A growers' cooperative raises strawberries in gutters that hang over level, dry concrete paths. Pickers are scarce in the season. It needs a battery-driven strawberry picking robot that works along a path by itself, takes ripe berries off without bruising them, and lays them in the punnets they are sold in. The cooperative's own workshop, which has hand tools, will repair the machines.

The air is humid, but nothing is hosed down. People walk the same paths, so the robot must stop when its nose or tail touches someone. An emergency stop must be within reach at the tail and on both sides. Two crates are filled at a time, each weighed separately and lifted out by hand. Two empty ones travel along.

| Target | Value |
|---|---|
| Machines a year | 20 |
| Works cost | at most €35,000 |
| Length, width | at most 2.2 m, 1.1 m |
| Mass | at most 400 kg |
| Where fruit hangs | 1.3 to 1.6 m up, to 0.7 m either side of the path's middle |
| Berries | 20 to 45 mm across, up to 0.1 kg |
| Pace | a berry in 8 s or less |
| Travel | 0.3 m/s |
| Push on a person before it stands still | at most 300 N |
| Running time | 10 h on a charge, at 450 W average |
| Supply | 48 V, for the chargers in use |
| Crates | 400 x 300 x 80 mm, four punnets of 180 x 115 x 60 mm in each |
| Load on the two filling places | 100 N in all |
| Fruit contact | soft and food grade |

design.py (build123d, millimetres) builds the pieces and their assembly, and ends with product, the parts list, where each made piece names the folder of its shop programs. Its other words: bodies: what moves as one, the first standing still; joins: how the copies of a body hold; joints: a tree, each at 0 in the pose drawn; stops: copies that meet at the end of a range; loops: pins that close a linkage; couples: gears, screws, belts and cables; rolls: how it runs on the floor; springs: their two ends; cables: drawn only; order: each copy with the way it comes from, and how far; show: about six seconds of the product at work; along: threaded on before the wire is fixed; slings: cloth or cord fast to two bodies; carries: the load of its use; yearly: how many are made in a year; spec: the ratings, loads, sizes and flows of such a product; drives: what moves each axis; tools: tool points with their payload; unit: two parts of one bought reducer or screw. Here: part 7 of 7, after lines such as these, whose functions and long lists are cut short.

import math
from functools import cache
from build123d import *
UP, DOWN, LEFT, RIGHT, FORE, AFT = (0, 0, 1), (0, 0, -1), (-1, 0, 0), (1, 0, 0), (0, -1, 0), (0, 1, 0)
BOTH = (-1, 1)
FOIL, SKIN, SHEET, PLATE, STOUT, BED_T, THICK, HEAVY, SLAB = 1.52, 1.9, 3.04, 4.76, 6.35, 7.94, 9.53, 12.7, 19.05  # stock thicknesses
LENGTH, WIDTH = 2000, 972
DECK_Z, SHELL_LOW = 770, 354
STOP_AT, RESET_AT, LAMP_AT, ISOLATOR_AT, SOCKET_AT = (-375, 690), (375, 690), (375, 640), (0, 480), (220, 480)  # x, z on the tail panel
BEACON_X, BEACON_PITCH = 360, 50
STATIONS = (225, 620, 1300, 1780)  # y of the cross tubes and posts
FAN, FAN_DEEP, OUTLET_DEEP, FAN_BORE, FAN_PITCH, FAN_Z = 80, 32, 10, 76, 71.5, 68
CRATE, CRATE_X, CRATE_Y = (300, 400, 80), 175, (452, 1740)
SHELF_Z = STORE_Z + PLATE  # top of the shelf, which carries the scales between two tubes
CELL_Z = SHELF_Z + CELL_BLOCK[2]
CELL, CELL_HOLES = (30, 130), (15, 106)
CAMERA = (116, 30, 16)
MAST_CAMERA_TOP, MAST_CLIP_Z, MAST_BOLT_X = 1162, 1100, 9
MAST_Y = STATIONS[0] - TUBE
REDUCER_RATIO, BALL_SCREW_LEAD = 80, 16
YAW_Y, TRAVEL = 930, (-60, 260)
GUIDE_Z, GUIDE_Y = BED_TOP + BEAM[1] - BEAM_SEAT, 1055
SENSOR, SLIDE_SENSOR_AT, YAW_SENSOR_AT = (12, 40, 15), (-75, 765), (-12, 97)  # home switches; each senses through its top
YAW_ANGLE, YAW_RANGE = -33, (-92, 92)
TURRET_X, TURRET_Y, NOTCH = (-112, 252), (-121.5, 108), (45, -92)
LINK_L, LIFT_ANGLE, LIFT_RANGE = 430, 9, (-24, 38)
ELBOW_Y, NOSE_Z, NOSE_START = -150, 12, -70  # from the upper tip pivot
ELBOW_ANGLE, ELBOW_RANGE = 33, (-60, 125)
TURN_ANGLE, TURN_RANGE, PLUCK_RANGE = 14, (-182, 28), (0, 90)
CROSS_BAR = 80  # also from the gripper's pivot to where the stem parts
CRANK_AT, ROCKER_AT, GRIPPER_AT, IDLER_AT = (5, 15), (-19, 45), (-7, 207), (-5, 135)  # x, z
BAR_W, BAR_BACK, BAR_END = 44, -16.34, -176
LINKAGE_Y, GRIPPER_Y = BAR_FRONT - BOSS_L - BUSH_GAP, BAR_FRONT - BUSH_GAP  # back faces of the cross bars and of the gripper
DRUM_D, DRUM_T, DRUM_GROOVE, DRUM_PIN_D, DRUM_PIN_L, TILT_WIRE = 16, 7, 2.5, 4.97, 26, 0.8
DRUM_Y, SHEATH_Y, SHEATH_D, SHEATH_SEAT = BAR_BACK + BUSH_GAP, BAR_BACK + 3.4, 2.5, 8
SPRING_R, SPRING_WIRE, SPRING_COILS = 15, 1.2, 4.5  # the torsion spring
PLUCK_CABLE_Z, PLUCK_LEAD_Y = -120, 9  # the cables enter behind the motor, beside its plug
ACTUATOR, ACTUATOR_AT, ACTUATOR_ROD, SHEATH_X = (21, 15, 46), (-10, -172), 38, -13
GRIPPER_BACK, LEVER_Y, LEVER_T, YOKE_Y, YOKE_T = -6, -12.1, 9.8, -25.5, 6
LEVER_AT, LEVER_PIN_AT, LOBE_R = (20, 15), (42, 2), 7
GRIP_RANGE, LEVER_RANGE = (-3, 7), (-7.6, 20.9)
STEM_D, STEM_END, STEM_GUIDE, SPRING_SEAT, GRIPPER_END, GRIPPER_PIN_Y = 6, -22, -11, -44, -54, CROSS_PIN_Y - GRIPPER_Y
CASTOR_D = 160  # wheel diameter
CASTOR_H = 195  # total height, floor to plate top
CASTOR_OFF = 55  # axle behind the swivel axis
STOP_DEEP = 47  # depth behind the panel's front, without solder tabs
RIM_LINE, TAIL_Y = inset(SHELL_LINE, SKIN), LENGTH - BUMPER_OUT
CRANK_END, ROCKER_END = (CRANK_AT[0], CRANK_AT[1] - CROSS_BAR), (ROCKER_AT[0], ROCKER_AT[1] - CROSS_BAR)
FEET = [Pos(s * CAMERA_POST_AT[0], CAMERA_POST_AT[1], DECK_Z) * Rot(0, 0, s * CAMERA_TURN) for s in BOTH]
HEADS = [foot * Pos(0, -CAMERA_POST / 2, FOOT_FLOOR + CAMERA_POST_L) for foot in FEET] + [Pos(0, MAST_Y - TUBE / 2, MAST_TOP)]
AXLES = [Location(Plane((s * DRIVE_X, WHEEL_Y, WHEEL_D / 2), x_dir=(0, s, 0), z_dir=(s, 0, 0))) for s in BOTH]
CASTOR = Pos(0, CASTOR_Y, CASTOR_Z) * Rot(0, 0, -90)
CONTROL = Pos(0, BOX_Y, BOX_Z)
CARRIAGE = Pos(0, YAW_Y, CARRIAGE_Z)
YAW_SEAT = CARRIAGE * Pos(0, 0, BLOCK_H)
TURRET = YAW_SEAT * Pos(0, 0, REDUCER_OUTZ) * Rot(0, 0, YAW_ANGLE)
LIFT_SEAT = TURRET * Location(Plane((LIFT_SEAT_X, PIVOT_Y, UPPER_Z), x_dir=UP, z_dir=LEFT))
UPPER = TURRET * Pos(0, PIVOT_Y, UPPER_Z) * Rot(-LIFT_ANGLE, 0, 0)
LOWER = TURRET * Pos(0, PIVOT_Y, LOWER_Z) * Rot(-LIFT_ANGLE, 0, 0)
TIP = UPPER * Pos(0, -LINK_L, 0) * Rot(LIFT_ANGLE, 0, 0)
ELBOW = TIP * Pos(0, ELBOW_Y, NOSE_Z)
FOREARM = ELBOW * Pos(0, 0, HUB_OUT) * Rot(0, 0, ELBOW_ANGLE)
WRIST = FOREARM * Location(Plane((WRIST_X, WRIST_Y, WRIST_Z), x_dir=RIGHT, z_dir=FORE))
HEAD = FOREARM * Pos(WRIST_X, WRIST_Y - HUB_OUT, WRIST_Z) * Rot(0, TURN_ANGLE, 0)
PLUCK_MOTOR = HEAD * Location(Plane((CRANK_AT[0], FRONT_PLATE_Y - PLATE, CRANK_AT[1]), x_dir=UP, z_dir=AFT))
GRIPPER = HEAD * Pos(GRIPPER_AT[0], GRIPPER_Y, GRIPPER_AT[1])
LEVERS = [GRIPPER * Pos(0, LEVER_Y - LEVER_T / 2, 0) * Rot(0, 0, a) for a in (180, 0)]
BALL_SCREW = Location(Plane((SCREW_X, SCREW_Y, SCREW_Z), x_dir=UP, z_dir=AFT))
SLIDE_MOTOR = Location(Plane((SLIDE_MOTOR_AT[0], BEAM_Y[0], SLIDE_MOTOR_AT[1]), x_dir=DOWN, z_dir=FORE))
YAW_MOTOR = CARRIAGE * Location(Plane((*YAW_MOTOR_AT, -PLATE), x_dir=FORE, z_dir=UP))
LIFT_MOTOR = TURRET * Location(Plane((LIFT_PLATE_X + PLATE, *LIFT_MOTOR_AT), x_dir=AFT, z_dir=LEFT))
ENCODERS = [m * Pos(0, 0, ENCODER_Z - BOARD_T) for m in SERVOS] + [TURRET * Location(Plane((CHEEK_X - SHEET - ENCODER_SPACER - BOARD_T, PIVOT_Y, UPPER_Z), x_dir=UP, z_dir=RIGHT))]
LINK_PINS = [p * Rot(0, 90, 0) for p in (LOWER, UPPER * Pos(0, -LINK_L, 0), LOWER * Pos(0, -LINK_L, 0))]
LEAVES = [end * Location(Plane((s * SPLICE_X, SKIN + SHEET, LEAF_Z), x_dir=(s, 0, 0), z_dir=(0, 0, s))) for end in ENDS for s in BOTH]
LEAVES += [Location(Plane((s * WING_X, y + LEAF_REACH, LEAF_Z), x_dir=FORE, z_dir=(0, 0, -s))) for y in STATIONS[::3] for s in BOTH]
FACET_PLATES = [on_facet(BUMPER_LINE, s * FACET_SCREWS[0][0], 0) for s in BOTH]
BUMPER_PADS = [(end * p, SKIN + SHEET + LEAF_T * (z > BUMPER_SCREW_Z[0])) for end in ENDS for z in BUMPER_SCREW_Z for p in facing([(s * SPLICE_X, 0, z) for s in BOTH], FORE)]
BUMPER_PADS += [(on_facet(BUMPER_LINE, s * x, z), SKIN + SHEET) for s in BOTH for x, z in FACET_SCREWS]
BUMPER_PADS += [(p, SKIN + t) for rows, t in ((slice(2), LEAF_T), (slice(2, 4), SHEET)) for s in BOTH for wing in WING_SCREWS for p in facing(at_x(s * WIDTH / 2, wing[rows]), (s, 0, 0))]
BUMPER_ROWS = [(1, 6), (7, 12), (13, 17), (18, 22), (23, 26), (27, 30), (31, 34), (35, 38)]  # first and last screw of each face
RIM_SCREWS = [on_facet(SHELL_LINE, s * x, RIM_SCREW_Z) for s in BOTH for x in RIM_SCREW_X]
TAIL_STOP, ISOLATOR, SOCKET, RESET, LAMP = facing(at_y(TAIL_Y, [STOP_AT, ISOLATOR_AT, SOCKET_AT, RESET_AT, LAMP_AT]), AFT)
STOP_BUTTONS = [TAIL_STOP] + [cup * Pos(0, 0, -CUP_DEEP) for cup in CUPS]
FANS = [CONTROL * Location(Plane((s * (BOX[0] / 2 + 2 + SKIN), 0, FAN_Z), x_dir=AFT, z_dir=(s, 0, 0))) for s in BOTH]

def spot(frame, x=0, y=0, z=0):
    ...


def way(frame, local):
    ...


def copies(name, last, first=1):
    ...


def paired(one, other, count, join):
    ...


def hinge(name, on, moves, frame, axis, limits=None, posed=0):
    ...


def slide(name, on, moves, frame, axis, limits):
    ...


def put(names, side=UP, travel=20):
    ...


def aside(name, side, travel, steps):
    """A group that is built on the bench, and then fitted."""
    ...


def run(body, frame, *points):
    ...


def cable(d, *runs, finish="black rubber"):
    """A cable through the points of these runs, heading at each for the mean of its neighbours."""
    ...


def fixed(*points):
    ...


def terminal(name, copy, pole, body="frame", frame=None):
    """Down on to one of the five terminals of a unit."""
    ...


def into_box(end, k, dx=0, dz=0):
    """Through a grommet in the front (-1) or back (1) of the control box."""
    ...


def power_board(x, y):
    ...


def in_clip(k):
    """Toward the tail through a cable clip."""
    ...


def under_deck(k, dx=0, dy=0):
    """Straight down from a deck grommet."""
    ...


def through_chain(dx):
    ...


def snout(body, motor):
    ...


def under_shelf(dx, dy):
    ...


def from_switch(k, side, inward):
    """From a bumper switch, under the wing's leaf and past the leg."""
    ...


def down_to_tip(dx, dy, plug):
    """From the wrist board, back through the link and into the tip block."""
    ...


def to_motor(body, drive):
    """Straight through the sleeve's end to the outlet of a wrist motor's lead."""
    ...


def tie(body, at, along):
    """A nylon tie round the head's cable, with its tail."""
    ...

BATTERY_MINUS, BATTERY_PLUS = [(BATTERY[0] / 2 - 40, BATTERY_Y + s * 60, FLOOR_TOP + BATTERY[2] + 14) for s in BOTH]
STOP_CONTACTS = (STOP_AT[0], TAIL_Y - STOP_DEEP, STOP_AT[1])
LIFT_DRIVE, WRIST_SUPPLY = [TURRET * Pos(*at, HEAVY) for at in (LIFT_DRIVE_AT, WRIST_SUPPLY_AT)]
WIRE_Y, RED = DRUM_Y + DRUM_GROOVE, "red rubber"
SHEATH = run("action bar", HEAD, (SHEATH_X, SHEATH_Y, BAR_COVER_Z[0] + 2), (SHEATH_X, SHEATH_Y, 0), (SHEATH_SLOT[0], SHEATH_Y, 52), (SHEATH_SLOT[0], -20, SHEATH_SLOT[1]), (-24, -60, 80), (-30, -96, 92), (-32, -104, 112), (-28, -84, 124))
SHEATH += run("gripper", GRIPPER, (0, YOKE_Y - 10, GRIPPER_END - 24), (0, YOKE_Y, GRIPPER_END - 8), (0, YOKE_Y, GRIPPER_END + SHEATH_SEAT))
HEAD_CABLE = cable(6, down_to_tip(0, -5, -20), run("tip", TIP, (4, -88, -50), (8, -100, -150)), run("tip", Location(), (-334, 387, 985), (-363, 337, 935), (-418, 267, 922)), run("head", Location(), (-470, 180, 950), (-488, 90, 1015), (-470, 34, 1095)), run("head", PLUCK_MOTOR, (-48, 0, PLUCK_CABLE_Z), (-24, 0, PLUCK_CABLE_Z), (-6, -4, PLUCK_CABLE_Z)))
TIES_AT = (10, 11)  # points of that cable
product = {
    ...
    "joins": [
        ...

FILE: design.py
        *paired("Bearing 6000 inner ring", "Motor shaft", 3, "press"),
        *paired("Bearing 608 inner ring", "Motor shaft", 3, "press"),
        *[[f"Bearing 6806 inner ring-{k + 1}", f"Wrist hub-{k // 2 + 1}", "press"] for k in range(4)],
        *paired("Hub circlip", "Wrist hub", 2, "snap"),
        ["Screw circlip-1", "Ball screw-1", "snap"],
        ["Cable tube-1", "Turret plate-1", "glue"],
        ["Pilot ring-1", "Turret plate-1", "glue"],
        *[[dowel, "Turret plate-1", "press"] for dowel in copies("Turret dowel", 4)],
        *[[dowel, "Beam-1", "press"] for dowel in copies("Rail dowel", 2)],
        *[[f"Stop pin-{k + 1}", seat, "press"] for k, seat in enumerate(["Wrist hub-1", "Wrist hub-2"] + ["Elbow plate-1"] * 2 + ["Wrist plate-1"] * 2 + ["Front plate-1"])],
        *[[f"Link bush-{k + 1}", seat, "press"] for k, seat in enumerate(["Shoulder lug-1"] * 2 + ["Tip plate-1", "Tip plate-2"] * 2)],
        *[[f"Bush-{k + 1}", seat, "press"] for k, seat in enumerate(["Front plate-1"] + copies("Pivot boss", 3) * 2)],
        *[[boss, "Action bar-1", "press"] for boss in copies("Pivot boss", 3)],
        ["Drum pin-2", "Gripper body-1", "press"],
        *[[f"Finger pad-{k + 1}", f"Finger-{k // 2 + 1}", "glue"] for k in range(4)],
        *[[insert, "Gripper body-1", "press"] for insert in copies("Gripper insert", 2)],  # melted in with their knurls
        *paired("Cross pin", "Drum pin", 2, "press"),
        *paired("Lever pin", "Finger lever", 2, "glue"),
        *paired("Crate", "Weigh plate", 2, "rests"),
        *[[f"Crate-{k // 2 + 3}", f"Runner-{k + 1}", "rests"] for k in range(4)],
        *[[f"Punnet-{k + 1}", f"Crate-{k // 4 + 1}", "rests"] for k in range(8)],
    ],

    # Each range is the axis's own; the controller keeps the arm off the cameras and the shell
    "joints": [
        hinge("left wheel", "frame", "left wheel", AXLES[0], DOWN),
        hinge("right wheel", "frame", "right wheel", AXLES[1], UP),
        hinge("castor swivel", "frame", "castor fork", CASTOR, UP),
        hinge("castor wheel", "castor fork", "castor wheel", CASTOR * Pos(-CASTOR_OFF, 0, CASTOR_D / 2 - CASTOR_H), AFT),
        slide("slide", "frame", "carriage", CARRIAGE, AFT, TRAVEL),
        hinge("ball screw", "frame", "ball screw", BALL_SCREW, UP),
        hinge("slide rotor", "frame", "slide rotor", SLIDE_MOTOR, DOWN),
        hinge("yaw", "carriage", "turret", YAW_SEAT, UP, YAW_RANGE, YAW_ANGLE),
        hinge("yaw input", "carriage", "yaw input", YAW_SEAT, UP),
        hinge("yaw rotor", "carriage", "yaw rotor", YAW_MOTOR, UP),
        hinge("lift", "turret", "upper link", UPPER, LEFT, LIFT_RANGE, LIFT_ANGLE),
        hinge("lift input", "turret", "lift input", LIFT_SEAT, UP),
        hinge("lift rotor", "turret", "lift rotor", LIFT_MOTOR, UP),
        hinge("lower pivot", "turret", "lower link", LOWER, LEFT, LIFT_RANGE, LIFT_ANGLE),
        hinge("tip pivot", "upper link", "tip", TIP, RIGHT, LIFT_RANGE, LIFT_ANGLE),
        hinge("elbow", "tip", "forearm", ELBOW, UP, ELBOW_RANGE, ELBOW_ANGLE),
        hinge("turn-over", "forearm", "head", HEAD, AFT, TURN_RANGE, TURN_ANGLE),
        hinge("pluck", "head", "crank", PLUCK_MOTOR, UP, PLUCK_RANGE),
        hinge("rocker pivot", "head", "rocker", HEAD * Pos(ROCKER_AT[0], LINKAGE_Y, ROCKER_AT[1]), AFT, PLUCK_RANGE),
        hinge("bar pivot", "crank", "action bar", HEAD * Pos(CRANK_END[0], LINKAGE_Y, CRANK_END[1]), FORE, PLUCK_RANGE),
        hinge("guide wheel", "action bar", "guide wheel", HEAD * Pos(IDLER_AT[0], BAR_BACK, IDLER_AT[1]), AFT),
        hinge("tilt", "action bar", "gripper", GRIPPER, AFT, PLUCK_RANGE),
        slide("fingers", "action bar", "actuator rod", HEAD * Pos(ACTUATOR_AT[0], BAR_BACK + 9, ACTUATOR_AT[1] + ACTUATOR[2]), DOWN, GRIP_RANGE),
        slide("yoke", "gripper", "yoke", GRIPPER * Pos(0, YOKE_Y, 0), DOWN, GRIP_RANGE),
        hinge("left finger", "gripper", "left finger", LEVERS[0] * Pos(LEVER_AT[0], 0, LEVER_AT[1]), AFT, LEVER_RANGE),
        hinge("right finger", "gripper", "right finger", LEVERS[1] * Pos(LEVER_AT[0], 0, LEVER_AT[1]), AFT, LEVER_RANGE),
    ],
    "stops": [
        {"joint": "slide", "at": TRAVEL[0], "between": ["Carriage block-1", "Slide buffer-1"]},
        {"joint": "slide", "at": TRAVEL[1], "between": ["Carriage block-1", "Slide buffer-3"]},
        *[{"joint": "yaw", "at": end - YAW_ANGLE, "between": ["Yaw lug-1", f"Yaw buffer-{k + 1}"]} for k, end in enumerate(YAW_RANGE)],
        # Elbow, turn-over and pluck are homed on these pins, at a fifth of their current
        *[{"joint": "elbow", "at": end - ELBOW_ANGLE, "between": ["Stop pin-1", f"Stop pin-{k + 3}"]} for k, end in enumerate(ELBOW_RANGE)],
        *[{"joint": "turn-over", "at": end - TURN_ANGLE, "between": ["Stop pin-2", f"Stop pin-{k + 5}"]} for k, end in enumerate(TURN_RANGE)],
        {"joint": "pluck", "at": PLUCK_RANGE[0], "between": ["Lower cross bar-1", "Stop pin-7"]},
        {"joint": "yoke", "at": GRIP_RANGE[0], "between": ["Yoke-1", "Yoke stop screw-1"]},
        {"joint": "yoke", "at": GRIP_RANGE[1], "between": ["Yoke-1", "Gripper body-1"]},
    ],
    "loops": [
        {"between": ["lower link", "tip"], "at": spot(LINK_PINS[2]), "axis": way(TURRET, RIGHT)},
        {"between": ["rocker", "action bar"], "at": spot(HEAD, ROCKER_END[0], LINKAGE_Y, ROCKER_END[1]), "axis": way(HEAD, AFT)},
        *[{"between": ["yoke", finger], "type": "slot", "at": spot(GRIPPER, s * LEVER_PIN_AT[0], YOKE_Y, LEVER_PIN_AT[1]), "axis": way(HEAD, AFT), "along": way(HEAD, RIGHT)} for s, finger in zip(BOTH, ("left finger", "right finger"))],
    ],
    "couples": [
        {"follows": "ball screw", "drive": "slide", "ratio": -360 / BALL_SCREW_LEAD, "between": ["Ball screw-1", "Ball nut-1"], "unit": True},
        {"follows": "slide rotor", "drive": "ball screw", "between": ["Pulley-1", "Pulley-4"], "belt": "Slide belt-1"},
        {"follows": "yaw input", "drive": "yaw", "ratio": -REDUCER_RATIO, "between": ["Reducer input-1", "Reducer output-1"], "unit": True},
        {"follows": "yaw rotor", "drive": "yaw input", "between": ["Pulley-2", "Reducer pulley-1"], "belt": "Reducer belt-1"},
        {"follows": "lift input", "drive": "lift", "ratio": -REDUCER_RATIO, "between": ["Reducer input-2", "Reducer output-2"], "unit": True},
        {"follows": "lift rotor", "drive": "lift input", "between": ["Pulley-3", "Reducer pulley-2"], "belt": "Reducer belt-2"},
        {"follows": "tilt", "drive": "pluck", "ratio": 1, "cable": True},  # the wire pulls both ways; the torsion spring takes up its play
        {"follows": "yoke", "drive": "fingers", "ratio": 1, "cable": True},
    ],
    "drives": [
        {"joint": "left wheel", "by": ["Wheel motor-1", "Wheel shaft-1"], "rated": 60, "peak": 120, "speed": 100, "brake": True},
        {"joint": "right wheel", "by": ["Wheel motor-2", "Wheel shaft-2"], "rated": 60, "peak": 120, "speed": 100, "brake": True},
        {"joint": "slide", "by": ["Stator-1", "Rotor-1"], "rated": 145, "peak": 420, "speed": 500, "brake": True},
        {"joint": "yaw", "by": ["Stator-2", "Rotor-2"], "rated": 35, "peak": 100, "speed": 180, "brake": True},
        {"joint": "lift", "by": ["Stator-3", "Rotor-3"], "rated": 35, "peak": 100, "speed": 180, "brake": True},
        {"joint": "elbow", "by": ["Wrist gearbox-1", "Wrist motor shaft-1"], "rated": 5, "peak": 10, "speed": 180},
        {"joint": "turn-over", "by": ["Wrist gearbox-2", "Wrist motor shaft-2"], "rated": 5, "peak": 10, "speed": 300},
        {"joint": "pluck", "by": ["Pluck gearbox-1", "Pluck motor shaft-1"], "rated": 1.5, "peak": 3, "speed": 300},
        {"joint": "fingers", "by": ["Actuator case-1", "Actuator rod-1"], "rated": 30, "peak": 45, "speed": 30},
    ],
    "tools": [{"on": "Gripper body-1", "at": spot(GRIPPER, 0, LEVER_Y - LEVER_T / 2, CROSS_BAR - 15), "payload_kg": 0.1}],
    "rolls": {"along": FORE, "wheels": [["left wheel", "Tyre-1"], ["right wheel", "Tyre-2"], ["castor wheel", "Castor wheel-1"]]},
    "springs": [
        {"copy": "Closing spring-1", "from": ["gripper", spot(GRIPPER, 0, YOKE_Y, SPRING_SEAT)], "to": ["yoke", spot(GRIPPER, 0, YOKE_Y, STEM_END)]},
        {"copy": "Torsion spring-1", "from": ["action bar", spot(GRIPPER, -SPRING_WIRE, 4.9, -SPRING_R)], "to": ["gripper", spot(GRIPPER, -SPRING_WIRE, -10.9, SPRING_R)]},
    ],
    "carries": [{"on": copies("Weigh plate", 2), "newtons": 100}],
    "slings": [["Energy chain-1", "frame", "carriage"]],
    # Supply rails
    #   Battery, 48 V, 100 A fuse inside: isolator, then the first fuse block (63 A main; 40 A to the charge relay, 7.5 A to each converter in the box).
    #   Charging, 30 A on 2 x 6 mm2: the relay closes only on the charger's pilot pole, so the socket is dead until it is plugged in.
    #   Drives, 48 V, 60 A peak: contactor, then the second fuse block (30 A to the wheel drive, 15 A to each servo drive in the box, 25 A to the trunk).
    #   24 V, 4 A: first converter and a fuse on the power board; to the safety relay, brakes, home switches, fan and lamp, and to the wrist board's logic.
    #   12 V, 6 A: second converter and a fuse on the power board; to the computer, which feeds the cameras and the beacon.
    #   Wrist, 24 V, 15 A: the converter in the turret, on the trunk's 48 V; 2 x 5.6 + 2 + 0.5 = 13.7 A peak, on two cores of 1 mm2 each way. A suppressor on the wrist board clamps it in braking.
    # Wheel motors with their brakes and encoders: wheel drive, one cable each.
    # Slide and yaw motors with their brakes, encoders and home switches: the two servo drives in the control box; yaw through the chain.
    # Lift motor, brake, encoder and link encoder: the servo drive in the turret, fed by the trunk through the chain and the yaw bore.
    # Elbow and turn-over motors (limited to 5.6 A), pluck motor (2 A), their encoders and the finger actuator: wrist board, on CAN. Its logic stays on in a stop, and keeps count.
    # Load cells: power board. The three stop buttons and four bumper switches open the safety relay, and with it the contactor and the brakes' supply.
    # Only the reset button closes the relay again. The lamp flashes while it is closed, and sounds before the robot moves off.
    # All but the battery's and the contactor's leads have several cores; each such cable is drawn to one terminal
    "cables": [
        cable(9, fixed(BATTERY_PLUS, (205, 910, 430), (10, 1200, 520)), in_clip(4), in_clip(1), fixed((-8, 1865, 490), (-5, TAIL_Y - 45, ISOLATOR_AT[1])), finish=RED),
        cable(9, fixed((5, TAIL_Y - 45, ISOLATOR_AT[1]), (8, 1865, 490)), in_clip(2)[::-1], fixed((185, 1400, 310)), into_box(1, 3), terminal("Fuse block", 0, 2), finish=RED),
        cable(9, fixed(BATTERY_MINUS, (255, 775, 405), (295, 860, 360), (280, 958, 270)), into_box(-1, 3, 3.5), terminal("Fuse block", 0, 1)),
        cable(12, fixed((SOCKET_AT[0], TAIL_Y - 45, SOCKET_AT[1]), (SOCKET_AT[0], 1865, 490)), in_clip(3)[::-1], fixed((140, 1400, 310)), into_box(1, 4), terminal("Charge relay", 0, -2)),
        cable(9, terminal("Charge relay", 0, 2)[::-1], run("frame", CONTROL, (190, 0, 105)), terminal("Fuse block", 0, -1)),
        cable(2.5, run("frame", FANS[0], (FAN_BORE / 2 + 1, 0, 3), (34, 0, 0), (28, 0, -12)), run("frame", CONTROL, (-200, 10, 100), (0, 10, 116), (190, 0, 116)), terminal("Safety relay", 0, -2)),  # the fan shares the relay's 24 V terminal
        cable(7, terminal("Fuse block", 0, -2)[::-1], run("frame", CONTROL, (170, -105, 100)), terminal("Contactor", 0, -2), finish=RED),
        cable(7, terminal("Contactor", 0, 2)[::-1], run("frame", CONTROL, (205, -66, 108)), terminal("Fuse block", 1, 2), finish=RED),
        cable(7, terminal("Fuse block", 0, 0)[::-1], terminal("Fuse block", 1, 1)),
        cable(9, terminal("Fuse block", 1, 0)[::-1], run("frame", CONTROL, (0, -15, 108)), terminal("Wheel drive", 0, 1)),
        *[cable(5, terminal("Fuse block", 1, -1)[::-1], terminal("Servo drive", k, -2)) for k in (0, 1)],
        *[cable(3, terminal("Wheel drive", 0, 2)[::-1], terminal("Servo drive", k, 0)) for k in (0, 1)],
        *[cable(4, terminal("Fuse block", 0, -1)[::-1], terminal("Converter", k, 2)) for k in (0, 1)],
        cable(4, terminal("Safety relay", 0, 2)[::-1], terminal("Fuse block", 1, -2)),
        *[cable(4, terminal("Converter", k, -2)[::-1], power_board(46, 22 - 22 * k)) for k in (0, 1)],
        cable(4, power_board(-46, 10)[::-1], terminal("Computer", 0, 2)),
        cable(3, power_board(25, 27)[::-1], terminal("Safety relay", 0, -2)),
        cable(3, terminal("Safety relay", 0, 2)[::-1], terminal("Contactor", 0, 0)),
        cable(3, terminal("Computer", 0, 1)[::-1], terminal("Wheel drive", 0, -2)),
        cable(5, fixed(STOP_CONTACTS, (-365, 1875, 660), (-350, 1860, 575), (-230, 1850, 540)), in_clip(0)[::-1], fixed((70, 1380, 300)), into_box(1, 2), terminal("Safety relay", 0, 0)),
        *[cable(3, run("frame", unit, (0, 0, -45), (0, 0, -65)), fixed((365, 1850, 560), (270, 1830, 450), (85, 1380, 310)), into_box(1, 2, 3 * s, 5), terminal("Safety relay", 0, s)) for unit, s in zip((RESET, LAMP), BOTH)],
        *[cable(4, run("frame", STOP_BUTTONS[k], (0, 0, -STOP_DEEP), (0, 0, -STOP_DEEP - 20)), fixed((s * 320, 800, 590), (s * 310, 955, 300)), into_box(-1, hole, -4.5, 3), run("frame", CONTROL, (200, -40 + 6 * s, 108)), terminal("Safety relay", 0, s)) for k, s, hole in ((1, -1, 0), (2, 1, 3))],
        *[cable(4, from_switch(k, s, -1), fixed((s * 250, 1660, 300), (70 + 15 * s, 1380, 290)), into_box(1, 2, 5.5 * s), terminal("Safety relay", 0, s)) for k, s in ((2, -1), (3, 1))],
        *[cable(4, from_switch(k, s, 1), fixed((s * 290, 620, 240), (s * 285, 955, 240)), into_box(-1, hole, -4.5, -3), run("frame", CONTROL, (205, -30 + 6 * s, 100)), terminal("Safety relay", 0, s)) for k, s, hole in ((0, -1, 0), (1, 1, 3))],
        cable(10, run("frame", AXLES[0], (-60, 0, -205), (-90, -40, -205), (-20, -110, -180)), fixed((-195, 1380, 280)), into_box(1, 0), terminal("Wheel drive", 0, -1)),
        cable(10, run("frame", AXLES[1], (-60, 0, -205), (-95, 10, -210)), fixed((-50, 1350, 245)), into_box(1, 1), terminal("Wheel drive", 0, 0)),
        cable(6, snout("frame", SLIDE_MOTOR), under_deck(0), fixed((70, 962, 400), (80, 958, 290)), into_box(-1, 2, -4, 2), terminal("Servo drive", 0, 1)),
        cable(3, fixed((SLIDE_SENSOR_AT[0], SLIDE_SENSOR_AT[1] - 20, GUIDE_Z + 8), (-85, 724, GUIDE_Z + 10), (-135, 716, 850), (-160, 720, 810)), under_deck(2), fixed((-195, 960, 400)), into_box(-1, 0, 3, 3), terminal("Servo drive", 0, 2)),
        cable(6, terminal("Servo drive", 1, 1)[::-1], into_box(-1, 2, 4, 2)[::-1], fixed((100, 958, 320)), under_deck(1, -4.5)[::-1], through_chain(-8), run("carriage", CARRIAGE, (105, 152, 42), (66, 150, 34), (48, 138, -22), (54, 60, -38), (31, 27, -75)), snout("carriage", YAW_MOTOR)[::-1]),
        cable(3, terminal("Servo drive", 1, 2)[::-1], into_box(-1, 2, 0, -4.5)[::-1], fixed((112, 955, 320)), under_deck(1, -1.5, 6)[::-1], through_chain(0), run("carriage", YAW_SEAT, (102, 144, -8), (-20, 142, -4), (-58, 122, 8), (-50, 100, 8), (YAW_SENSOR_AT[0] - 20, YAW_SENSOR_AT[1], 8))),
        cable(8.5, terminal("Fuse block", 1, -2)[::-1], into_box(-1, 4)[::-1], fixed((138, 956, 320)), under_deck(1, 3.5)[::-1], through_chain(8), run("carriage", CARRIAGE, (108, 168, 44), (64, 166, 34), (57, 145, -16), (58, 50, -19), (24, 10, -22), (0, 0, 6)), run("turret", TURRET, (0, 0, 14), (20, 5, 55)), terminal("Servo drive", 0, -2, "turret", LIFT_DRIVE)),
        cable(6, terminal("Servo drive", 0, -1, "turret", LIFT_DRIVE)[::-1], run("turret", TURRET, (60, 45, 78)), terminal("Converter", 0, 2, "turret", WRIST_SUPPLY)),
        cable(6, snout("turret", LIFT_MOTOR), run("turret", TURRET, (318, 12, 45), (281, 18, 26), (TURRET_X[1], 18, 24), (215, 20, 32)), terminal("Servo drive", 0, 2, "turret", LIFT_DRIVE)),
        cable(3, run("turret", ENCODERS[3], (12, 0, -1), (10, -4, -12), (0, -18, -20)), run("turret", TURRET, (-60, 25, 110), (40, 35, 80)), terminal("Servo drive", 0, 0, "turret", LIFT_DRIVE)),
        cable(7.5, terminal("Converter", 0, 0, "turret", WRIST_SUPPLY)[::-1], run("turret", TURRET, (0, 40, 145)), run("upper link", UPPER, (0, 28, 32), (0, -30, 32), (0, -362, 20), (0, -390, 36), (0, -391.4, 62), (0, -412, 68))),
        cable(5.5, down_to_tip(-5.6, -0.8, -12), run("tip", TIP, (-8, -92, -50), (-8, -88, -150), (-6, -88, -172), (-4, -94, -186), (-2, -108, -192), (0, -122, -186)), to_motor("tip", ELBOW)),
        # The turn-over motor's lead lies in a loop beside the elbow, which is still slack round the forearm's heel at full swing
        cable(5.5, down_to_tip(5.6, -0.8, 12), run("tip", TIP, (3, -92, 4), (0, -94, NOSE_Z + SLAB), (-10, -92, 55), (-38, -85, 68)), run("forearm", FOREARM, (-40, 92, 22), (-70, 72, 12), (-72, 35, 2), (-66, 6, -8)), to_motor("forearm", WRIST)),
        HEAD_CABLE,
        *[tie(*HEAD_CABLE["through"][k]) for k in TIES_AT],
        cable(3, run("head", PLUCK_MOTOR, (4, -6, PLUCK_CABLE_Z + 4), *[(x, PLUCK_LEAD_Y, PLUCK_CABLE_Z) for x in (-8, -24, -42)], (-85, 12, -80)), run("action bar", HEAD, (-30, -70, -135), (-28, -30, -188), (-12, -9, -192), (ACTUATOR_AT[0], BAR_BACK + 7, ACTUATOR_AT[1]))),
        *[cable(4.5, run("frame", HEADS[k], (s * CAMERA[0] / 2, 15, 15), (s * 80, 16, 12), (s * 82, 26, -12), (s * 45, 42, -22), (-s * 30, 44, -20), (-s * 80, 30, -30)), fixed((s * 103, 200, 870), (s * 60, 235, 805), (s * 12, 268, 765), (s * 3, 300, 690)), under_shelf(3.5 * s, 1), into_box(-1, 1, 3.5 * s), terminal("Computer", 0, k - 1)) for k, s in enumerate(BOTH)],
        cable(4.5, run("frame", HEADS[2], (CAMERA[0] / 2, 15, 15), (85, 5, 8), (66, -14, -8), (14, -12, -16), (2, -5.5, -26)), fixed(*[(0, MAST_Y - 21.6, MAST_CLIP_Z + z) for z in (8, 0, -9, -18)], (-10, MAST_Y - 23, 980), (-24, MAST_Y - 18, 860), (-25, 215, 785), (-6, 262, 765), (0, 310, 700)), under_shelf(0, -4), into_box(-1, 1, 0, 4.5), terminal("Computer", 0, -2)),
        *[cable(3, fixed((s * (CRATE_X - CELL[0] / 2), CRATE_Y[0] - 50, CELL_Z + 12), (s * 50, CRATE_Y[0] - 45, SHELF_Z + 30)), under_shelf(1.7 * s, 5)[1:], into_box(-1, 1, 2 * s, -4.5), power_board(12 * s - 10, -27)) for s in BOTH],
        cable(4, fixed((BEACON_X, STATIONS[3] - 16, DECK_Z + 12), (BEACON_X, 1738, DECK_Z + 16)), under_deck(3), fixed((320, 1620, 450), (90, 1350, 290)), into_box(1, 2, 0, -5), terminal("Computer", 0, 0)),
        # The two strands of the tilt wire, of which the right one pulls the pluck and the left one the return; and the fingers' Bowden wire
        cable(TILT_WIRE, run("crank", HEAD, (CRANK_END[0] + DRUM_D / 2, WIRE_Y, CRANK_END[1])), run("gripper", HEAD, (GRIPPER_AT[0] + DRUM_D / 2, WIRE_Y, GRIPPER_AT[1])), finish="stainless steel"),
        cable(TILT_WIRE, run("crank", HEAD, (CRANK_END[0] - DRUM_D / 2, WIRE_Y, CRANK_END[1])), run("action bar", HEAD, (IDLER_AT[0] - DRUM_D / 2, WIRE_Y, IDLER_AT[1])), run("gripper", HEAD, (GRIPPER_AT[0] - DRUM_D / 2, WIRE_Y, GRIPPER_AT[1])), finish="stainless steel"),
        cable(0.6, run("actuator rod", HEAD, (ACTUATOR_AT[0], BAR_BACK + 9, ACTUATOR_AT[1] + ACTUATOR[2] + ACTUATOR_ROD)), run("action bar", HEAD, (SHEATH_X, SHEATH_Y, -45)), SHEATH, run("yoke", GRIPPER, (0, YOKE_Y, STEM_END)), finish="stainless steel"),
        cable(SHEATH_D, SHEATH, finish="black plastic"),  # lined with PTFE
    ],
    "order": [
        put(["Spar-1", "Spar-2"], UP, 900),
        put(copies("Floor tube", 2) + copies("End tube", 2), UP, 900),
        put(["Drive plate-1"], LEFT, 60),
        put(["Drive plate-2"], RIGHT, 60),
        put(["Nose plate-1"], FORE, 200),
        put(["Tail plate-1"], AFT, 60),
        put(["Castor bridge-1"], UP, 900),
        put(copies("Post", 4) + copies("Leg", 4), UP, 900),
        put(copies("Shelf tube", 4), UP, 900),
        put(["End post-1", "End post-2"], LEFT, 60),
        put(["End post-3", "End post-4"], RIGHT, 60),
        put(["Top rail-1", "Top rail-2"], UP, 60),
        put(["Mast tube-1"], UP, 60),
        put(["Bed tube-1", "Bed tube-2"], UP, 60),
        put(["Tail tube-1"], UP, 60),
        put(["Castor plate-1", "Castor fork-1", "Castor wheel-1"], DOWN, 200),
        put(copies("Castor bolt", 4), UP, 30),
        {"put": ["Castor nut-1", "Castor nut-2"], "path": [(0, 0, -12), (-120, 0, 0)]},
        {"put": ["Castor nut-3", "Castor nut-4"], "path": [(0, 0, -12), (120, 0, 0)]},
        {"put": ["Wheel motor-1", "Wheel shaft-1"], "path": [(10, 0, 0), (0, 0, 150), (-450, 0, 0)]},
        {"put": ["Wheel motor-2", "Wheel shaft-2"], "path": [(-10, 0, 0), (0, 0, 150), (450, 0, 0)]},
        put(copies("Wheel motor screw", 4), LEFT, 30),
        put(copies("Wheel motor screw", 8, 5), RIGHT, 30),
        put(["Wheel key-1"], FORE, 10),
        put(["Wheel key-2"], AFT, 10),
        put(["Wheel centre-1", "Tyre-1"], LEFT, 70),
        put(["Wheel centre-2", "Tyre-2"], RIGHT, 70),
        put(["Wheel washer-1"], LEFT, 20),
        put(["Wheel washer-2"], RIGHT, 20),
        put(["Wheel screw-1"], LEFT, 25),
        put(["Wheel screw-2"], RIGHT, 25),
        {"put": ["Floor-1"], "path": [(0, 0, 200), (0, 1500, 0)]},
        put(copies("Floor screw", 4), UP, 17),
        {"put": ["Battery-1"], "path": [(0, 0, 25), (0, 60, 0), (0, 0, 700)]},
        {"put": ["Battery strap-1", "Battery strap-2"], "path": [(0, 0, 225), (0, 60, 0), (0, 0, 500)]},
        put(copies("Strap screw", 4), UP, 13),
        put(copies("Box mount", 4), UP, 20),
        put(copies("Battery stop", 4), UP, 20),
        *aside("control box", UP, 700, [
            {"put": ["Control box-1"]},
            put(["Computer-1", "Wheel drive-1", "Servo drive-1", "Servo drive-2", "Converter-1", "Converter-2", "Safety relay-1", "Contactor-1", "Fuse block-1", "Fuse block-2", "Charge relay-1"], UP, 140),
            put(copies("Unit screw", 22), UP, 13),
            put(copies("Power board spacer", 4), UP, 140),
            put(["Power board-1"], UP, 140),
            put(copies("Power board screw", 4), UP, 17),
            put(copies("Box grommet", 5), FORE, 10),
            put(copies("Box grommet", 10, 6), AFT, 10),
        ]),
        put(copies("Box screw", 4), UP, 17),
        *aside("control lid", UP, 700, [
            {"put": ["Control lid-1"]},
            put(["Box fan-1"], LEFT, 20),
            put(["Outlet filter-1"], RIGHT, 20),
            put(copies("Fan screw", 4), RIGHT, 13),
            put(copies("Fan screw", 8, 5), LEFT, 13),
        ]),
        put(copies("Lid screw", 4), UP, 11),
        put(copies("Cable clip", 5), DOWN, 20),
        put(copies("Cable clip screw", 5), DOWN, 13),
        {"put": ["Shelf-1"], "path": [(0, 0, 5), (0, -500, 0)]},
        put(copies("Shelf screw", 4), UP, 13),
        {"put": copies("Runner", 4), "path": [(0, 0, 5), (0, 700, 0)]},
        put(copies("Runner screw", 8), UP, 45),
        put(copies("Crate stop", 4), UP, 20),
        put(copies("Crate stop nut", 4), DOWN, 40),
        put(copies("Cell block", 2), UP, 250),
        put(["Load cell-1", "Load cell-2"], UP, 250),
        put(copies("Load cell screw", 4), DOWN, 75),
        {"put": ["Weigh plate-1", "Weigh plate-2"], "path": [(0, 0, 10), (0, -550, 0)]},
        put(copies("Weigh plate screw", 4), UP, 21),
        {"put": copies("Crate guide", 4), "path": [(0, 0, 5), (0, 700, 0)]},
        put(copies("Crate guide screw", 8), UP, 15),
        put(["Mast-1"], FORE, 60),
        put(["Mast washer-1", "Mast washer-2"], AFT, 20),
        put(["Mast washer-3", "Mast washer-4"], FORE, 20),
        put(["Mast bolt-1", "Mast bolt-2"], AFT, 95),
        put(["Mast nut-1", "Mast nut-2"], FORE, 20),
        *aside("rim", UP, 450, [
            {"put": ["Rim-1"]},
            put(["Rim nut-1", "Rim nut-4"], AFT, 10),
            put(["Rim nut-2", "Rim nut-3"], way(RIM_SCREWS[1], DOWN), 10),
            put(["Rim nut-5", "Rim nut-6"], way(RIM_SCREWS[4], DOWN), 10),
            *aside("foot 1", UP, 30, [
                {"put": ["Camera foot-1"]},
                put(["Foot insert-1", "Foot insert-2"], DOWN, 10),
            ]),
            *aside("foot 2", UP, 30, [
                {"put": ["Camera foot-2"]},
                put(["Foot insert-3", "Foot insert-4"], DOWN, 10),
            ]),
            put(copies("Foot screw", 4), DOWN, 13),
        ]),
        put(copies("Rim screw", 4), UP, 13),
        put(["Camera post-1", "Camera post-2"], UP, 90),
        put(["Slot nut-5", "Slot nut-6", "Slot nut-2", "Slot nut-4"], UP, 150),
        put(["Slot nut-1", "Slot nut-3"], UP, 30),
        put(["Post screw-1"], way(FEET[0], AFT), 25),
        put(["Post screw-2"], way(FEET[1], AFT), 25),
        put(copies("Camera bracket", 3), UP, 40),
        put(["Bracket screw-1", "Bracket screw-2"], way(FEET[0], FORE), 15),
        put(["Bracket screw-3", "Bracket screw-4"], way(FEET[1], FORE), 15),
        put(["Bracket screw-5", "Bracket screw-6"], FORE, 15),
        put(["Side camera-1", "Side camera-2", "Middle camera-1"], UP, 20),
        put(copies("Camera screw", 6), DOWN, 13),
        put(["Mast clip-1"], FORE, 20),
        put(["Clip screw-1", "Clip screw-2"], FORE, 21),
        *aside("deck", UP, 40, [
            {"put": ["Deck-1"]},
            put(["Deck nut-1", "Deck nut-2"], DOWN, 10),
            put(copies("Deck nut", 6, 3), FORE, 10),
            put(copies("Grommet", 4), UP, 10),
        ]),
        put(["Box grommet-11"], UP, 40),
        put(copies("Deck screw", 6), UP, 13),
        put(["Beacon-1"], UP, 20),
        put(["Beacon screw-1", "Beacon screw-2"], UP, 15),
        *aside("slide", UP, 60, [
            {"put": ["Slide bed-1"]},
            put(["Beam-1", "Beam-2"], UP, 20),
            put(copies("Beam screw", 6), DOWN, 21),
            put(copies("Rail dowel", 2), UP, 15),
            put(["Rail-1", "Rail-2"], UP, 20),
            put(copies("Rail screw", 20), UP, 21),
            put(["Rail carriage-1", "Rail carriage-3"], FORE, 200),
            put(["Rail carriage-2", "Rail carriage-4"], AFT, 300),
            put(copies("Slide stop", 4), UP, 20),
            put(copies("Slide stop screw", 8), UP, 65),
            put(copies("Slide buffer", 2), AFT, 10),
            put(copies("Slide buffer", 4, 3), FORE, 10),
            put(["Home switch-1"], UP, 20),
            put(["Home switch screw-1", "Home switch screw-2"], UP, 25),
            *aside("slide drive", UP, 120, [
                {"put": ["Head plate-1"]},
                put(["Support housing-1", "Support sleeve-1"], AFT, 20),
                put(copies("Support screw", 4), AFT, 25),
                *aside("ball screw", AFT, 70, [
                    {"put": ["Ball screw-1", "Ball nut-1"]},
                    put(["Nut bracket-1"], AFT, 450),
                    put(copies("Ball nut screw", 4), FORE, 23),
                    put(["Bearing 6000 outer ring-4", "Bearing 6000 inner ring-4"], AFT, 15),
                    put(["Screw circlip-1"], AFT, 6),
                ]),
                put(["Lock nut-1"], FORE, 40),
                put(["Tail block-1"], AFT, 20),
                *aside("slide motor", AFT, 45, [
                    {"put": ["Motor housing-1"]},
                    put(["Stator-1"], AFT, 40),
                    *aside("rotor 1", AFT, 90, [
                        {"put": ["Motor shaft-1"]},
                        put(["Rotor-1"], AFT, 70),
                        put(["Bearing 6000 outer ring-1", "Bearing 6000 inner ring-1"], FORE, 50),
                        put(["Bearing 608 outer ring-1", "Bearing 608 inner ring-1"], AFT, 45),
                    ]),
                    put(["Wave washer-1"], AFT, 45),
                    put(["Motor shield-1"], AFT, 45),
                    put(copies("Shield screw", 3), AFT, 21),
                    put(["Brake key-1"], RIGHT, 40),
                    put(["Brake body-1", "Brake plate-1", "Brake rotor-1"], AFT, 35),
                    put(copies("Brake screw", 3), AFT, 35),
                    put(["Magnet holder-1"], AFT, 25),
                    put(["Magnet-1"], AFT, 6),
                    *aside("motor cap 1", AFT, 55, [
                        {"put": ["Motor cap-1"]},
                        put(["Encoder board-1"], FORE, 40),
                        put(["Encoder screw-1", "Encoder screw-2"], FORE, 45),
                    ]),
                    put(copies("Tie screw", 3), AFT, 70),
                ]),
                put(copies("Slide motor screw", 4), FORE, 21),
                put(["Pulley-1", "Pulley set screws-1"], FORE, 35),
                put(["Pulley-4", "Pulley set screws-4"], FORE, 35),
                put(["Slide belt-1"], FORE, 20),
                put(["Belt guard-1"], FORE, 35),
                put(["Guard screw-1", "Guard screw-2"], FORE, 40),
            ]),
            put(copies("End screw", 4), DOWN, 21),
        ]),
        put(copies("Bed bolt", 4), UP, 65),
        put(copies("Bed sleeve", 4), DOWN, 50),
        put(copies("Bed nut", 4), DOWN, 20),
        *aside("carriage", UP, 160, [
            {"put": ["Carriage block-1"]},
            put(["Reducer housing-1", "Reducer output-1", "Reducer input-1"], UP, 45),
            put(copies("Reducer screw", 12), UP, 20),
            put(["Reducer pulley-1"], DOWN, 35),
            put(copies("Pulley screw", 6), DOWN, 35),
            put(["Reducer belt-1"], DOWN, 35),
            *aside("yaw motor", DOWN, 45, [
                {"put": ["Motor housing-2"]},
                put(["Stator-2"], DOWN, 40),
                *aside("rotor 2", DOWN, 90, [
                    {"put": ["Motor shaft-2"]},
                    put(["Rotor-2"], DOWN, 70),
                    put(["Bearing 6000 outer ring-2", "Bearing 6000 inner ring-2"], UP, 50),
                    put(["Bearing 608 outer ring-2", "Bearing 608 inner ring-2"], DOWN, 45),
                ]),
                put(["Wave washer-2"], DOWN, 45),
                put(["Motor shield-2"], DOWN, 45),
                put(copies("Shield screw", 6, 4), DOWN, 21),
                put(["Brake key-2"], RIGHT, 40),
                put(["Brake body-2", "Brake plate-2", "Brake rotor-2"], DOWN, 35),
                put(copies("Brake screw", 6, 4), DOWN, 35),
                put(["Magnet holder-2"], DOWN, 25),
                put(["Magnet-2"], DOWN, 6),
                *aside("motor cap 2", DOWN, 55, [
                    {"put": ["Motor cap-2"]},
                    put(["Encoder board-2"], UP, 40),
                    put(["Encoder screw-3", "Encoder screw-4"], UP, 45),
                ]),
                put(copies("Tie screw", 6, 4), DOWN, 70),
                put(["Motor plate-1"], UP, 40),
                put(copies("Motor screw", 4), UP, 15),
                put(["Pulley-2", "Pulley set screws-2"], UP, 35),
            ]),
            put(copies("Yaw plate screw", 4), DOWN, 17),
            put(["Home switch-2"], UP, 20),
            put(["Home switch screw-3", "Home switch screw-4"], UP, 25),
            put(copies("Yaw buffer", 2), UP, 20),
            put(copies("Yaw buffer screw", 2), UP, 30),
            put(["Slide flag-1"], FORE, 20),
            put(copies("Flag screw", 2), FORE, 13),
            put(["Chain bracket-1"], RIGHT, 20),
            put(["Chain bracket screw-1", "Chain bracket screw-2"], RIGHT, 17),
        ]),
        put(copies("Carriage screw", 18), UP, 65),
        put(["Energy chain-1"], RIGHT, 70),
        put(copies("Chain screw", 4), UP, 30),
        {"put": ["Deck hatch-1"], "path": [(0, 0, -60), (600, 0, 0)]},
        {"put": copies("Hatch screw", 4), "path": [(0, 0, -60), (600, 0, 0)]},
        *aside("turret", UP, 110, [
            {"put": ["Turret plate-1"]},
            put(["Cable tube-1"], UP, 95),
            put(["Pilot ring-1"], DOWN, 95),
            put(copies("Turret dowel", 4), UP, 25),
            *aside("shoulder lug", UP, 20, [
                {"put": ["Shoulder lug-1"]},
                put(["Link bush-1"], way(TURRET, LEFT), 10),
                put(["Link bush-2"], way(TURRET, RIGHT), 10),
                put(["Link pin-1"], way(TURRET, RIGHT), 80),
            ]),
            *aside("lift drive", UP, 20, [
                {"put": ["Reducer wall-1"]},
                put(["Reducer housing-2", "Reducer output-2", "Reducer input-2"], way(TURRET, LEFT), 45),
                put(copies("Reducer screw", 24, 13), way(TURRET, LEFT), 20),
                put(["Reducer pulley-2"], way(TURRET, RIGHT), 35),
                put(copies("Pulley screw", 12, 7), way(TURRET, RIGHT), 35),
                put(["Reducer belt-2"], way(TURRET, RIGHT), 35),
                put(copies("Motor spacer", 4), way(TURRET, RIGHT), 20),
                *aside("lift motor", way(TURRET, RIGHT), 45, [
                    {"put": ["Motor housing-3"]},
                    put(["Stator-3"], way(TURRET, RIGHT), 40),
                    *aside("rotor 3", way(TURRET, RIGHT), 90, [
                        {"put": ["Motor shaft-3"]},
                        put(["Rotor-3"], way(TURRET, RIGHT), 70),
                        put(["Bearing 6000 outer ring-3", "Bearing 6000 inner ring-3"], way(TURRET, LEFT), 50),
                        put(["Bearing 608 outer ring-3", "Bearing 608 inner ring-3"], way(TURRET, RIGHT), 45),
                    ]),
                    put(["Wave washer-3"], way(TURRET, RIGHT), 45),
                    put(["Motor shield-3"], way(TURRET, RIGHT), 45),
                    put(copies("Shield screw", 9, 7), way(TURRET, RIGHT), 21),
                    put(["Brake key-3"], DOWN, 40),
                    put(["Brake body-3", "Brake plate-3", "Brake rotor-3"], way(TURRET, RIGHT), 35),
                    put(copies("Brake screw", 9, 7), way(TURRET, RIGHT), 35),
                    put(["Magnet holder-3"], way(TURRET, RIGHT), 25),
                    put(["Magnet-3"], way(TURRET, RIGHT), 6),
                    *aside("motor cap 3", way(TURRET, RIGHT), 55, [
                        {"put": ["Motor cap-3"]},
                        put(["Encoder board-3"], way(TURRET, LEFT), 40),
                        put(["Encoder screw-5", "Encoder screw-6"], way(TURRET, LEFT), 45),
                    ]),
                    put(copies("Tie screw", 9, 7), way(TURRET, RIGHT), 70),
                    put(["Motor plate-2"], way(TURRET, LEFT), 40),
                    put(copies("Motor screw", 8, 5), way(TURRET, LEFT), 15),
                    put(["Pulley-3", "Pulley set screws-3"], way(TURRET, LEFT), 35),
                ]),
                put(copies("Lift plate screw", 4), way(TURRET, RIGHT), 65),
                put(["Lift shaft-1"], way(TURRET, LEFT), 20),
                put(["Magnet-4"], way(TURRET, LEFT), 6),
                put(copies("Lift shaft screw", 12), way(TURRET, LEFT), 17),
            ]),
            put(copies("Turret screw", 5), DOWN, 30),
            put(["Yaw target-1", "Yaw lug sleeve-1"], DOWN, 13),
            put(["Target screw-1", "Target screw-2", "Yaw lug-1"], DOWN, 25),
            put(["Servo drive-3", "Converter-3"], UP, 40),
            put(copies("Lift drive screw", 4), UP, 15),
        ]),
        put(copies("Yaw screw", 12), UP, 23),
        put(["Lower link-1"], way(UPPER, FORE), 80),
        put(["Pin screw-1"], way(TURRET, LEFT), 20),
        {"put": ["Pin screw-2"], "path": [way(TURRET, (20, 0, 0)), way(TURRET, (0, -200, 0))]},
        *aside("upper link", way(TURRET, LEFT), 110, [
            {"put": ["Upper link-1"]},
            put(["Link hub-1"], way(UPPER, DOWN), 80),
        ]),
        put(copies("Link screw", 6), way(TURRET, LEFT), 95),
        *aside("cheek", way(TURRET, LEFT), 60, [
            {"put": ["Cheek-1"]},
            put(["Encoder spacer-1", "Encoder spacer-2"], way(TURRET, LEFT), 10),
            put(["Encoder board-4"], way(TURRET, LEFT), 20),
            put(["Link encoder screw-1", "Link encoder screw-2"], way(TURRET, LEFT), 17),
        ]),
        put(["Cheek screw-1", "Cheek screw-2"], UP, 17),
        *aside("tip block", way(TURRET, FORE), 90, [
            {"put": ["Elbow plate-1"]},
            put(["Tip plate-1"], way(TURRET, LEFT), 20),
            put(["Tip plate-2"], way(TURRET, RIGHT), 20),
            put(["Tip screw-1", "Tip screw-2"], way(TURRET, LEFT), 21),
            put(["Tip screw-3", "Tip screw-4"], way(TURRET, RIGHT), 21),
            put(["Link bush-3", "Link bush-5"], way(TURRET, LEFT), 10),
            put(["Link bush-4", "Link bush-6"], way(TURRET, RIGHT), 10),
            put(["Link pin-2", "Link pin-3"], way(TURRET, RIGHT), 80),
            put(["Tip fairing-1"], DOWN, 120),
            put(["Fairing screw-1", "Fairing screw-2"], way(TURRET, LEFT), 18),
            put(["Fairing screw-3", "Fairing screw-4"], way(TURRET, RIGHT), 18),
            *aside("elbow drive", DOWN, 40, [
                {"put": ["Cartridge-1"]},
                *aside("elbow motor", DOWN, 30, [
                    {"put": ["Wrist gearbox-1", "Wrist motor-1", "Wrist motor shaft-1"]},
                    put(["Hub key-1"], way(ELBOW, RIGHT), 10),
                ]),
                put(copies("Gearbox screw", 4), UP, 40),
                *aside("hub 1", UP, 35, [
                    {"put": ["Wrist hub-1"]},
                    put(["Bearing 6806 outer ring-1", "Bearing 6806 inner ring-1"], DOWN, 35),
                    put(["Bearing spacer-1"], DOWN, 30),
                    put(["Bearing 6806 outer ring-2", "Bearing 6806 inner ring-2"], DOWN, 30),
                    put(["Hub circlip-1"], DOWN, 15),
                ]),
                put(["Motor sleeve-1"], DOWN, 160),
                put(["Sleeve screw-1"], way(TURRET, LEFT), 10),
                put(["Sleeve screw-2"], way(TURRET, RIGHT), 10),
            ]),
            put(copies("Elbow plate screw", 4), UP, 30),
            put(["Stop pin-1"], way(ELBOW, FORE), 25),
            put(["Stop pin-3", "Stop pin-4"], UP, 25),
        ]),
        put(["Pin screw-3", "Pin screw-5"], way(TURRET, LEFT), 20),
        put(["Pin screw-4", "Pin screw-6"], way(TURRET, RIGHT), 20),
        *aside("link cover", UP, 250, [
            {"put": ["Link cover-1"]},
            put(copies("Standoff", 4), way(UPPER, DOWN), 10),
            put(["Link grommet-1"], way(UPPER, UP), 10),
            put(["Wrist board-1"], way(UPPER, UP), 20),
            put(copies("Wrist board screw", 4), way(UPPER, UP), 11),
            put(["Board hood-1"], way(UPPER, UP), 30),
            put(copies("Board hood screw", 3), way(UPPER, DOWN), 14),
        ]),
        put(["Cover screw-1", "Cover screw-2"], way(UPPER, UP), 10),

        *aside("forearm", UP, 20, [
            {"put": ["Wrist plate-1"]},
            *aside("turn-over drive", AFT, 40, [
                {"put": ["Cartridge-2"]},
                *aside("turn-over motor", AFT, 30, [
                    {"put": ["Wrist gearbox-2", "Wrist motor-2", "Wrist motor shaft-2"]},
                    put(["Hub key-2"], RIGHT, 10),
                ]),
                put(copies("Gearbox screw", 8, 5), FORE, 40),
                *aside("hub 2", FORE, 35, [
                    {"put": ["Wrist hub-2"]},
                    put(["Bearing 6806 outer ring-3", "Bearing 6806 inner ring-3"], AFT, 35),
                    put(["Bearing spacer-2"], AFT, 30),
                    put(["Bearing 6806 outer ring-4", "Bearing 6806 inner ring-4"], AFT, 30),
                    put(["Hub circlip-2"], AFT, 15),
                ]),
                put(["Motor sleeve-2"], AFT, 160),
                put(["Sleeve screw-3"], LEFT, 10),
                put(["Sleeve screw-4"], RIGHT, 10),
            ]),
            put(copies("Wrist plate screw", 4), FORE, 21),
            put(["Stop pin-2"], DOWN, 25),
            put(["Stop pin-5", "Stop pin-6"], FORE, 25),
            put(["Forearm-1"], UP, 20),
            put(["Forearm screw-1", "Forearm screw-2"], UP, 25),
        ]),
        put(copies("Elbow hub screw", 4), UP, 21),
        *aside("back plate", FORE, 20, [
            {"put": ["Back plate-1"]},
            put(["Base bar-1"], FORE, 20),
            put(copies("Base screw", 3), AFT, 17),
        ]),
        put(copies("Wrist hub screw", 4), FORE, 17),
        *aside("plucking element", FORE, 40, [
            {"put": ["Front plate-1"]},
            put(["Bush-1"], AFT, 10),
            put(["Stop pin-7"], AFT, 25),
            put(["Pluck gearbox-1", "Pluck motor-1", "Pluck motor shaft-1"], FORE, 30),
            put(copies("Pluck motor screw", 4), AFT, 15),
            put(["Pluck cap-1"], FORE, 130),
            put(["Pluck cap screw-1", "Pluck cap screw-2"], AFT, 18),
            put(["Crank key-1"], way(HEAD, UP), 10),
            put(["Lower cross bar-1"], AFT, 20),
            put(["Crank set screw-1"], way(HEAD, UP), 11),
            put(["Rocker spacer-1"], AFT, 10),
            put(["Upper cross bar-1"], AFT, 20),
            put(["Rocker root screw-1"], FORE, 25),
            *aside("action bar", AFT, 20, [
                {"put": ["Action bar-1"]},
                put(copies("Pivot boss", 3), FORE, 10),
                put(copies("Bush", 4, 2), FORE, 10),
                put(copies("Bush", 7, 5), AFT, 10),
                put(["Guide wheel-1"], AFT, 10),
                put(["Guide wheel screw-1"], AFT, 25),
                put(["Guide wheel nut-1"], FORE, 10),
                put(["Actuator case-1", "Actuator rod-1"], AFT, 20),
                put(["Actuator screw-1", "Actuator screw-2"], FORE, 13),
                put(["Bar cover-1"], AFT, 20),
                put(["Bar cover screw-1", "Bar cover screw-2"], FORE, 17),
                put(["Torsion spring-1"], FORE, 15),
                *aside("gripper", FORE, 25, [
                    {"put": ["Gripper body-1"]},
                    put(["Gripper insert-1", "Gripper insert-2"], FORE, 8),
                    put(["Closing spring-1"], way(HEAD, UP), 80),
                    {"put": ["Yoke-1"], "path": [way(HEAD, (0, 0, 14)), (0, -30, 0)]},
                    *aside("left finger", way(HEAD, UP), 50, [
                        {"put": ["Finger lever-1"]},
                        put(["Finger-1"], way(HEAD, UP), 20),
                        put(["Finger screw-1"], way(HEAD, LEFT), 12),
                        put(["Finger pad-1", "Finger pad-2"], way(HEAD, RIGHT), 10),
                    ]),
                    *aside("right finger", way(HEAD, UP), 50, [
                        {"put": ["Finger lever-2"]},
                        put(["Finger-2"], way(HEAD, UP), 20),
                        put(["Finger screw-2"], way(HEAD, RIGHT), 12),
                        put(["Finger pad-3", "Finger pad-4"], way(HEAD, LEFT), 10),
                    ]),
                    put(["Lever screw-1", "Lever screw-2"], FORE, 25),
                    put(["Lever pin-1", "Lever pin-2"], FORE, 20),
                    put(["Yoke stop screw-1"], FORE, 14),
                ]),
                put(["Drum pin-2"], AFT, 30),
                put(["Cross pin-2"], way(HEAD, RIGHT), 20),
            ]),
            put(["Drum pin-1"], AFT, 30),
            put(["Cross pin-1"], way(HEAD, LEFT), 20),
            put(["Wire screw-1", "Wire screw-2"], AFT, 9),
            put(["Rocker end screw-1"], AFT, 30),
        ]),
        put(copies("Base screw", 6, 4), FORE, 17),
        put(["Shroud-1"], UP, 280),
        put(["Shroud screw-1", "Shroud screw-2"], UP, 13),
        put(["Left hood-1"], UP, 320),
        put(["Right hood-1"], UP, 320),
        put(["Hood screw-1", "Hood screw-2"], way(TURRET, LEFT), 15),
        put(["Hood screw-3", "Hood screw-4"], way(TURRET, RIGHT), 15),
        put(copies("Hood screw", 8, 5), way(TURRET, AFT), 15),
        put(["Green face-1"], UP, 300),
        put(copies("Face screw", 3), DOWN, 25),
        {"put": ["Bumper switch-1", "Bumper switch-3"], "path": [(0, 0, 70), (-100, 0, 0)]},
        {"put": ["Bumper switch-2", "Bumper switch-4"], "path": [(0, 0, 70), (100, 0, 0)]},
        put(copies("Switch nut", 4), DOWN, 25),
        put(copies("Bumper mount", 2), FORE, 20),
        put(copies("Bumper mount", 4, 3), AFT, 20),
        put(["Bumper mount-5", "Bumper mount-7"], LEFT, 160),
        put(["Bumper mount-6", "Bumper mount-8"], RIGHT, 160),
        *[put(copies("Mount screw", 2 * k + 2, 2 * k + 1), way(leaf, FORE), 13) for k, leaf in enumerate(LEAVES)],
        put(["Bumper splice-1"], FORE, 20),
        put(["Bumper splice-2"], AFT, 20),
        put(["Left bumper-1", "Right bumper-1"], FORE, 650),
        put(["Left tail bumper-1"], (-1, 1, 0), 100),
        put(["Right tail bumper-1"], (1, 1, 0), 100),
        *[put([f"Facet plate-{k + 1}"], way(plate, DOWN), 20) for k, plate in enumerate(FACET_PLATES)],
        put(copies("Bumper cam", 4), DOWN, 40),
        *[put(copies(name, last, first), way(BUMPER_PADS[last - 1][0], side), 20) for name, side in (("Bumper screw", UP), ("Bumper nut", DOWN)) for first, last in BUMPER_ROWS],
        *[step for k, (side, inward) in enumerate(((LEFT, RIGHT), (RIGHT, LEFT))) for step in aside(f"side panel {k + 1}", side, 110, [
            {"put": [f"Side panel-{k + 1}"]},
            put([f"Stop cup-{k + 1}"], inward, 20),
            put(copies("Cup screw", 4 * k + 4, 4 * k + 1), side, 14),
            put([f"Stop body-{k + 2}", f"Stop head-{k + 2}"], side, 60),
            put([f"Stop nut-{k + 2}"], inward, 20),
            put([f"Stop contacts-{k + 2}"], inward, 20),
        ])],
        put(copies("Panel screw", 9), LEFT, 13),
        put(copies("Panel screw", 18, 10), RIGHT, 13),
        *aside("tail panel", AFT, 260, [
            {"put": ["Tail panel-1"]},
            put(["Edge trim-1"], UP, 15),
            put(["Edge trim-2"], DOWN, 15),
            put(["Stop body-1", "Stop head-1"], AFT, 20),
            put(["Isolator-1", "Charging socket-1", "Reset button-1", "Warning lamp-1"], AFT, 55),
            put(["Stop nut-1", *copies("Panel ring", 4)], FORE, 55),
            put(["Stop contacts-1"], FORE, 20),
            put(["Socket cap-1"], AFT, 20),
        ]),
        put(copies("Tail screw", 4), AFT, 13),
        put(["Left shell-1", "Right shell-1"], FORE, 260),
        put(["Shell screw-1", "Shell screw-4"], FORE, 13),
        put(["Shell screw-2", "Shell screw-3"], way(RIM_SCREWS[1], UP), 13),
        put(["Shell screw-5", "Shell screw-6"], way(RIM_SCREWS[4], UP), 13),
        put(copies("Corner screw", 4), LEFT, 13),
        put(copies("Corner screw", 8, 5), RIGHT, 13),
        {"group": "crate 1", "steps": [
            {"put": ["Crate-1"]},
            put(copies("Punnet", 4), UP, 110),
        ]},
        put(["@crate 1"], UP, 150),
        {"group": "crate 2", "steps": [
            {"put": ["Crate-2"]},
            put(copies("Punnet", 8, 5), UP, 110),
        ]},
        put(["@crate 2"], UP, 150),
        {"put": ["Crate-3", "Crate-4"], "path": [(0, 0, 14), (0, 450, 0)]},
    ],
    "show": [
        {"move": {"roll": 200, "slide": 0, "yaw": 0, "lift": -12, "elbow": 0, "turn-over": 0, "pluck": 0, "fingers": 6}, "seconds": 1.1},
        {"move": {"slide": -50, "yaw": -12, "elbow": -15, "lift": 10}, "seconds": 0.9},
        {"move": {"fingers": -1}, "seconds": 0.4},
        {"move": {"pluck": 90}, "seconds": 0.6},
        {"move": {"slide": 240, "yaw": -2, "elbow": 78, "lift": 0, "turn-over": -100, "pluck": 0}, "seconds": 1},
        {"move": {"turn-over": -194}, "seconds": 0.5},
        {"move": {"lift": -24}, "seconds": 0.5},
        {"move": {"fingers": 3}, "seconds": 0.3},
        {"move": {"lift": 0}, "seconds": 0.4},
        {"move": {"turn-over": -100}, "seconds": 0.5},
        {"move": {"slide": 0, "yaw": 0, "elbow": 0, "turn-over": 0, "fingers": 0}, "seconds": 0.9},
    ],
    "spec": {"size": [WIDTH, LENGTH, None], "grams": 350000, "volts": 48, "watts": 450, "run_hours": 10},
}
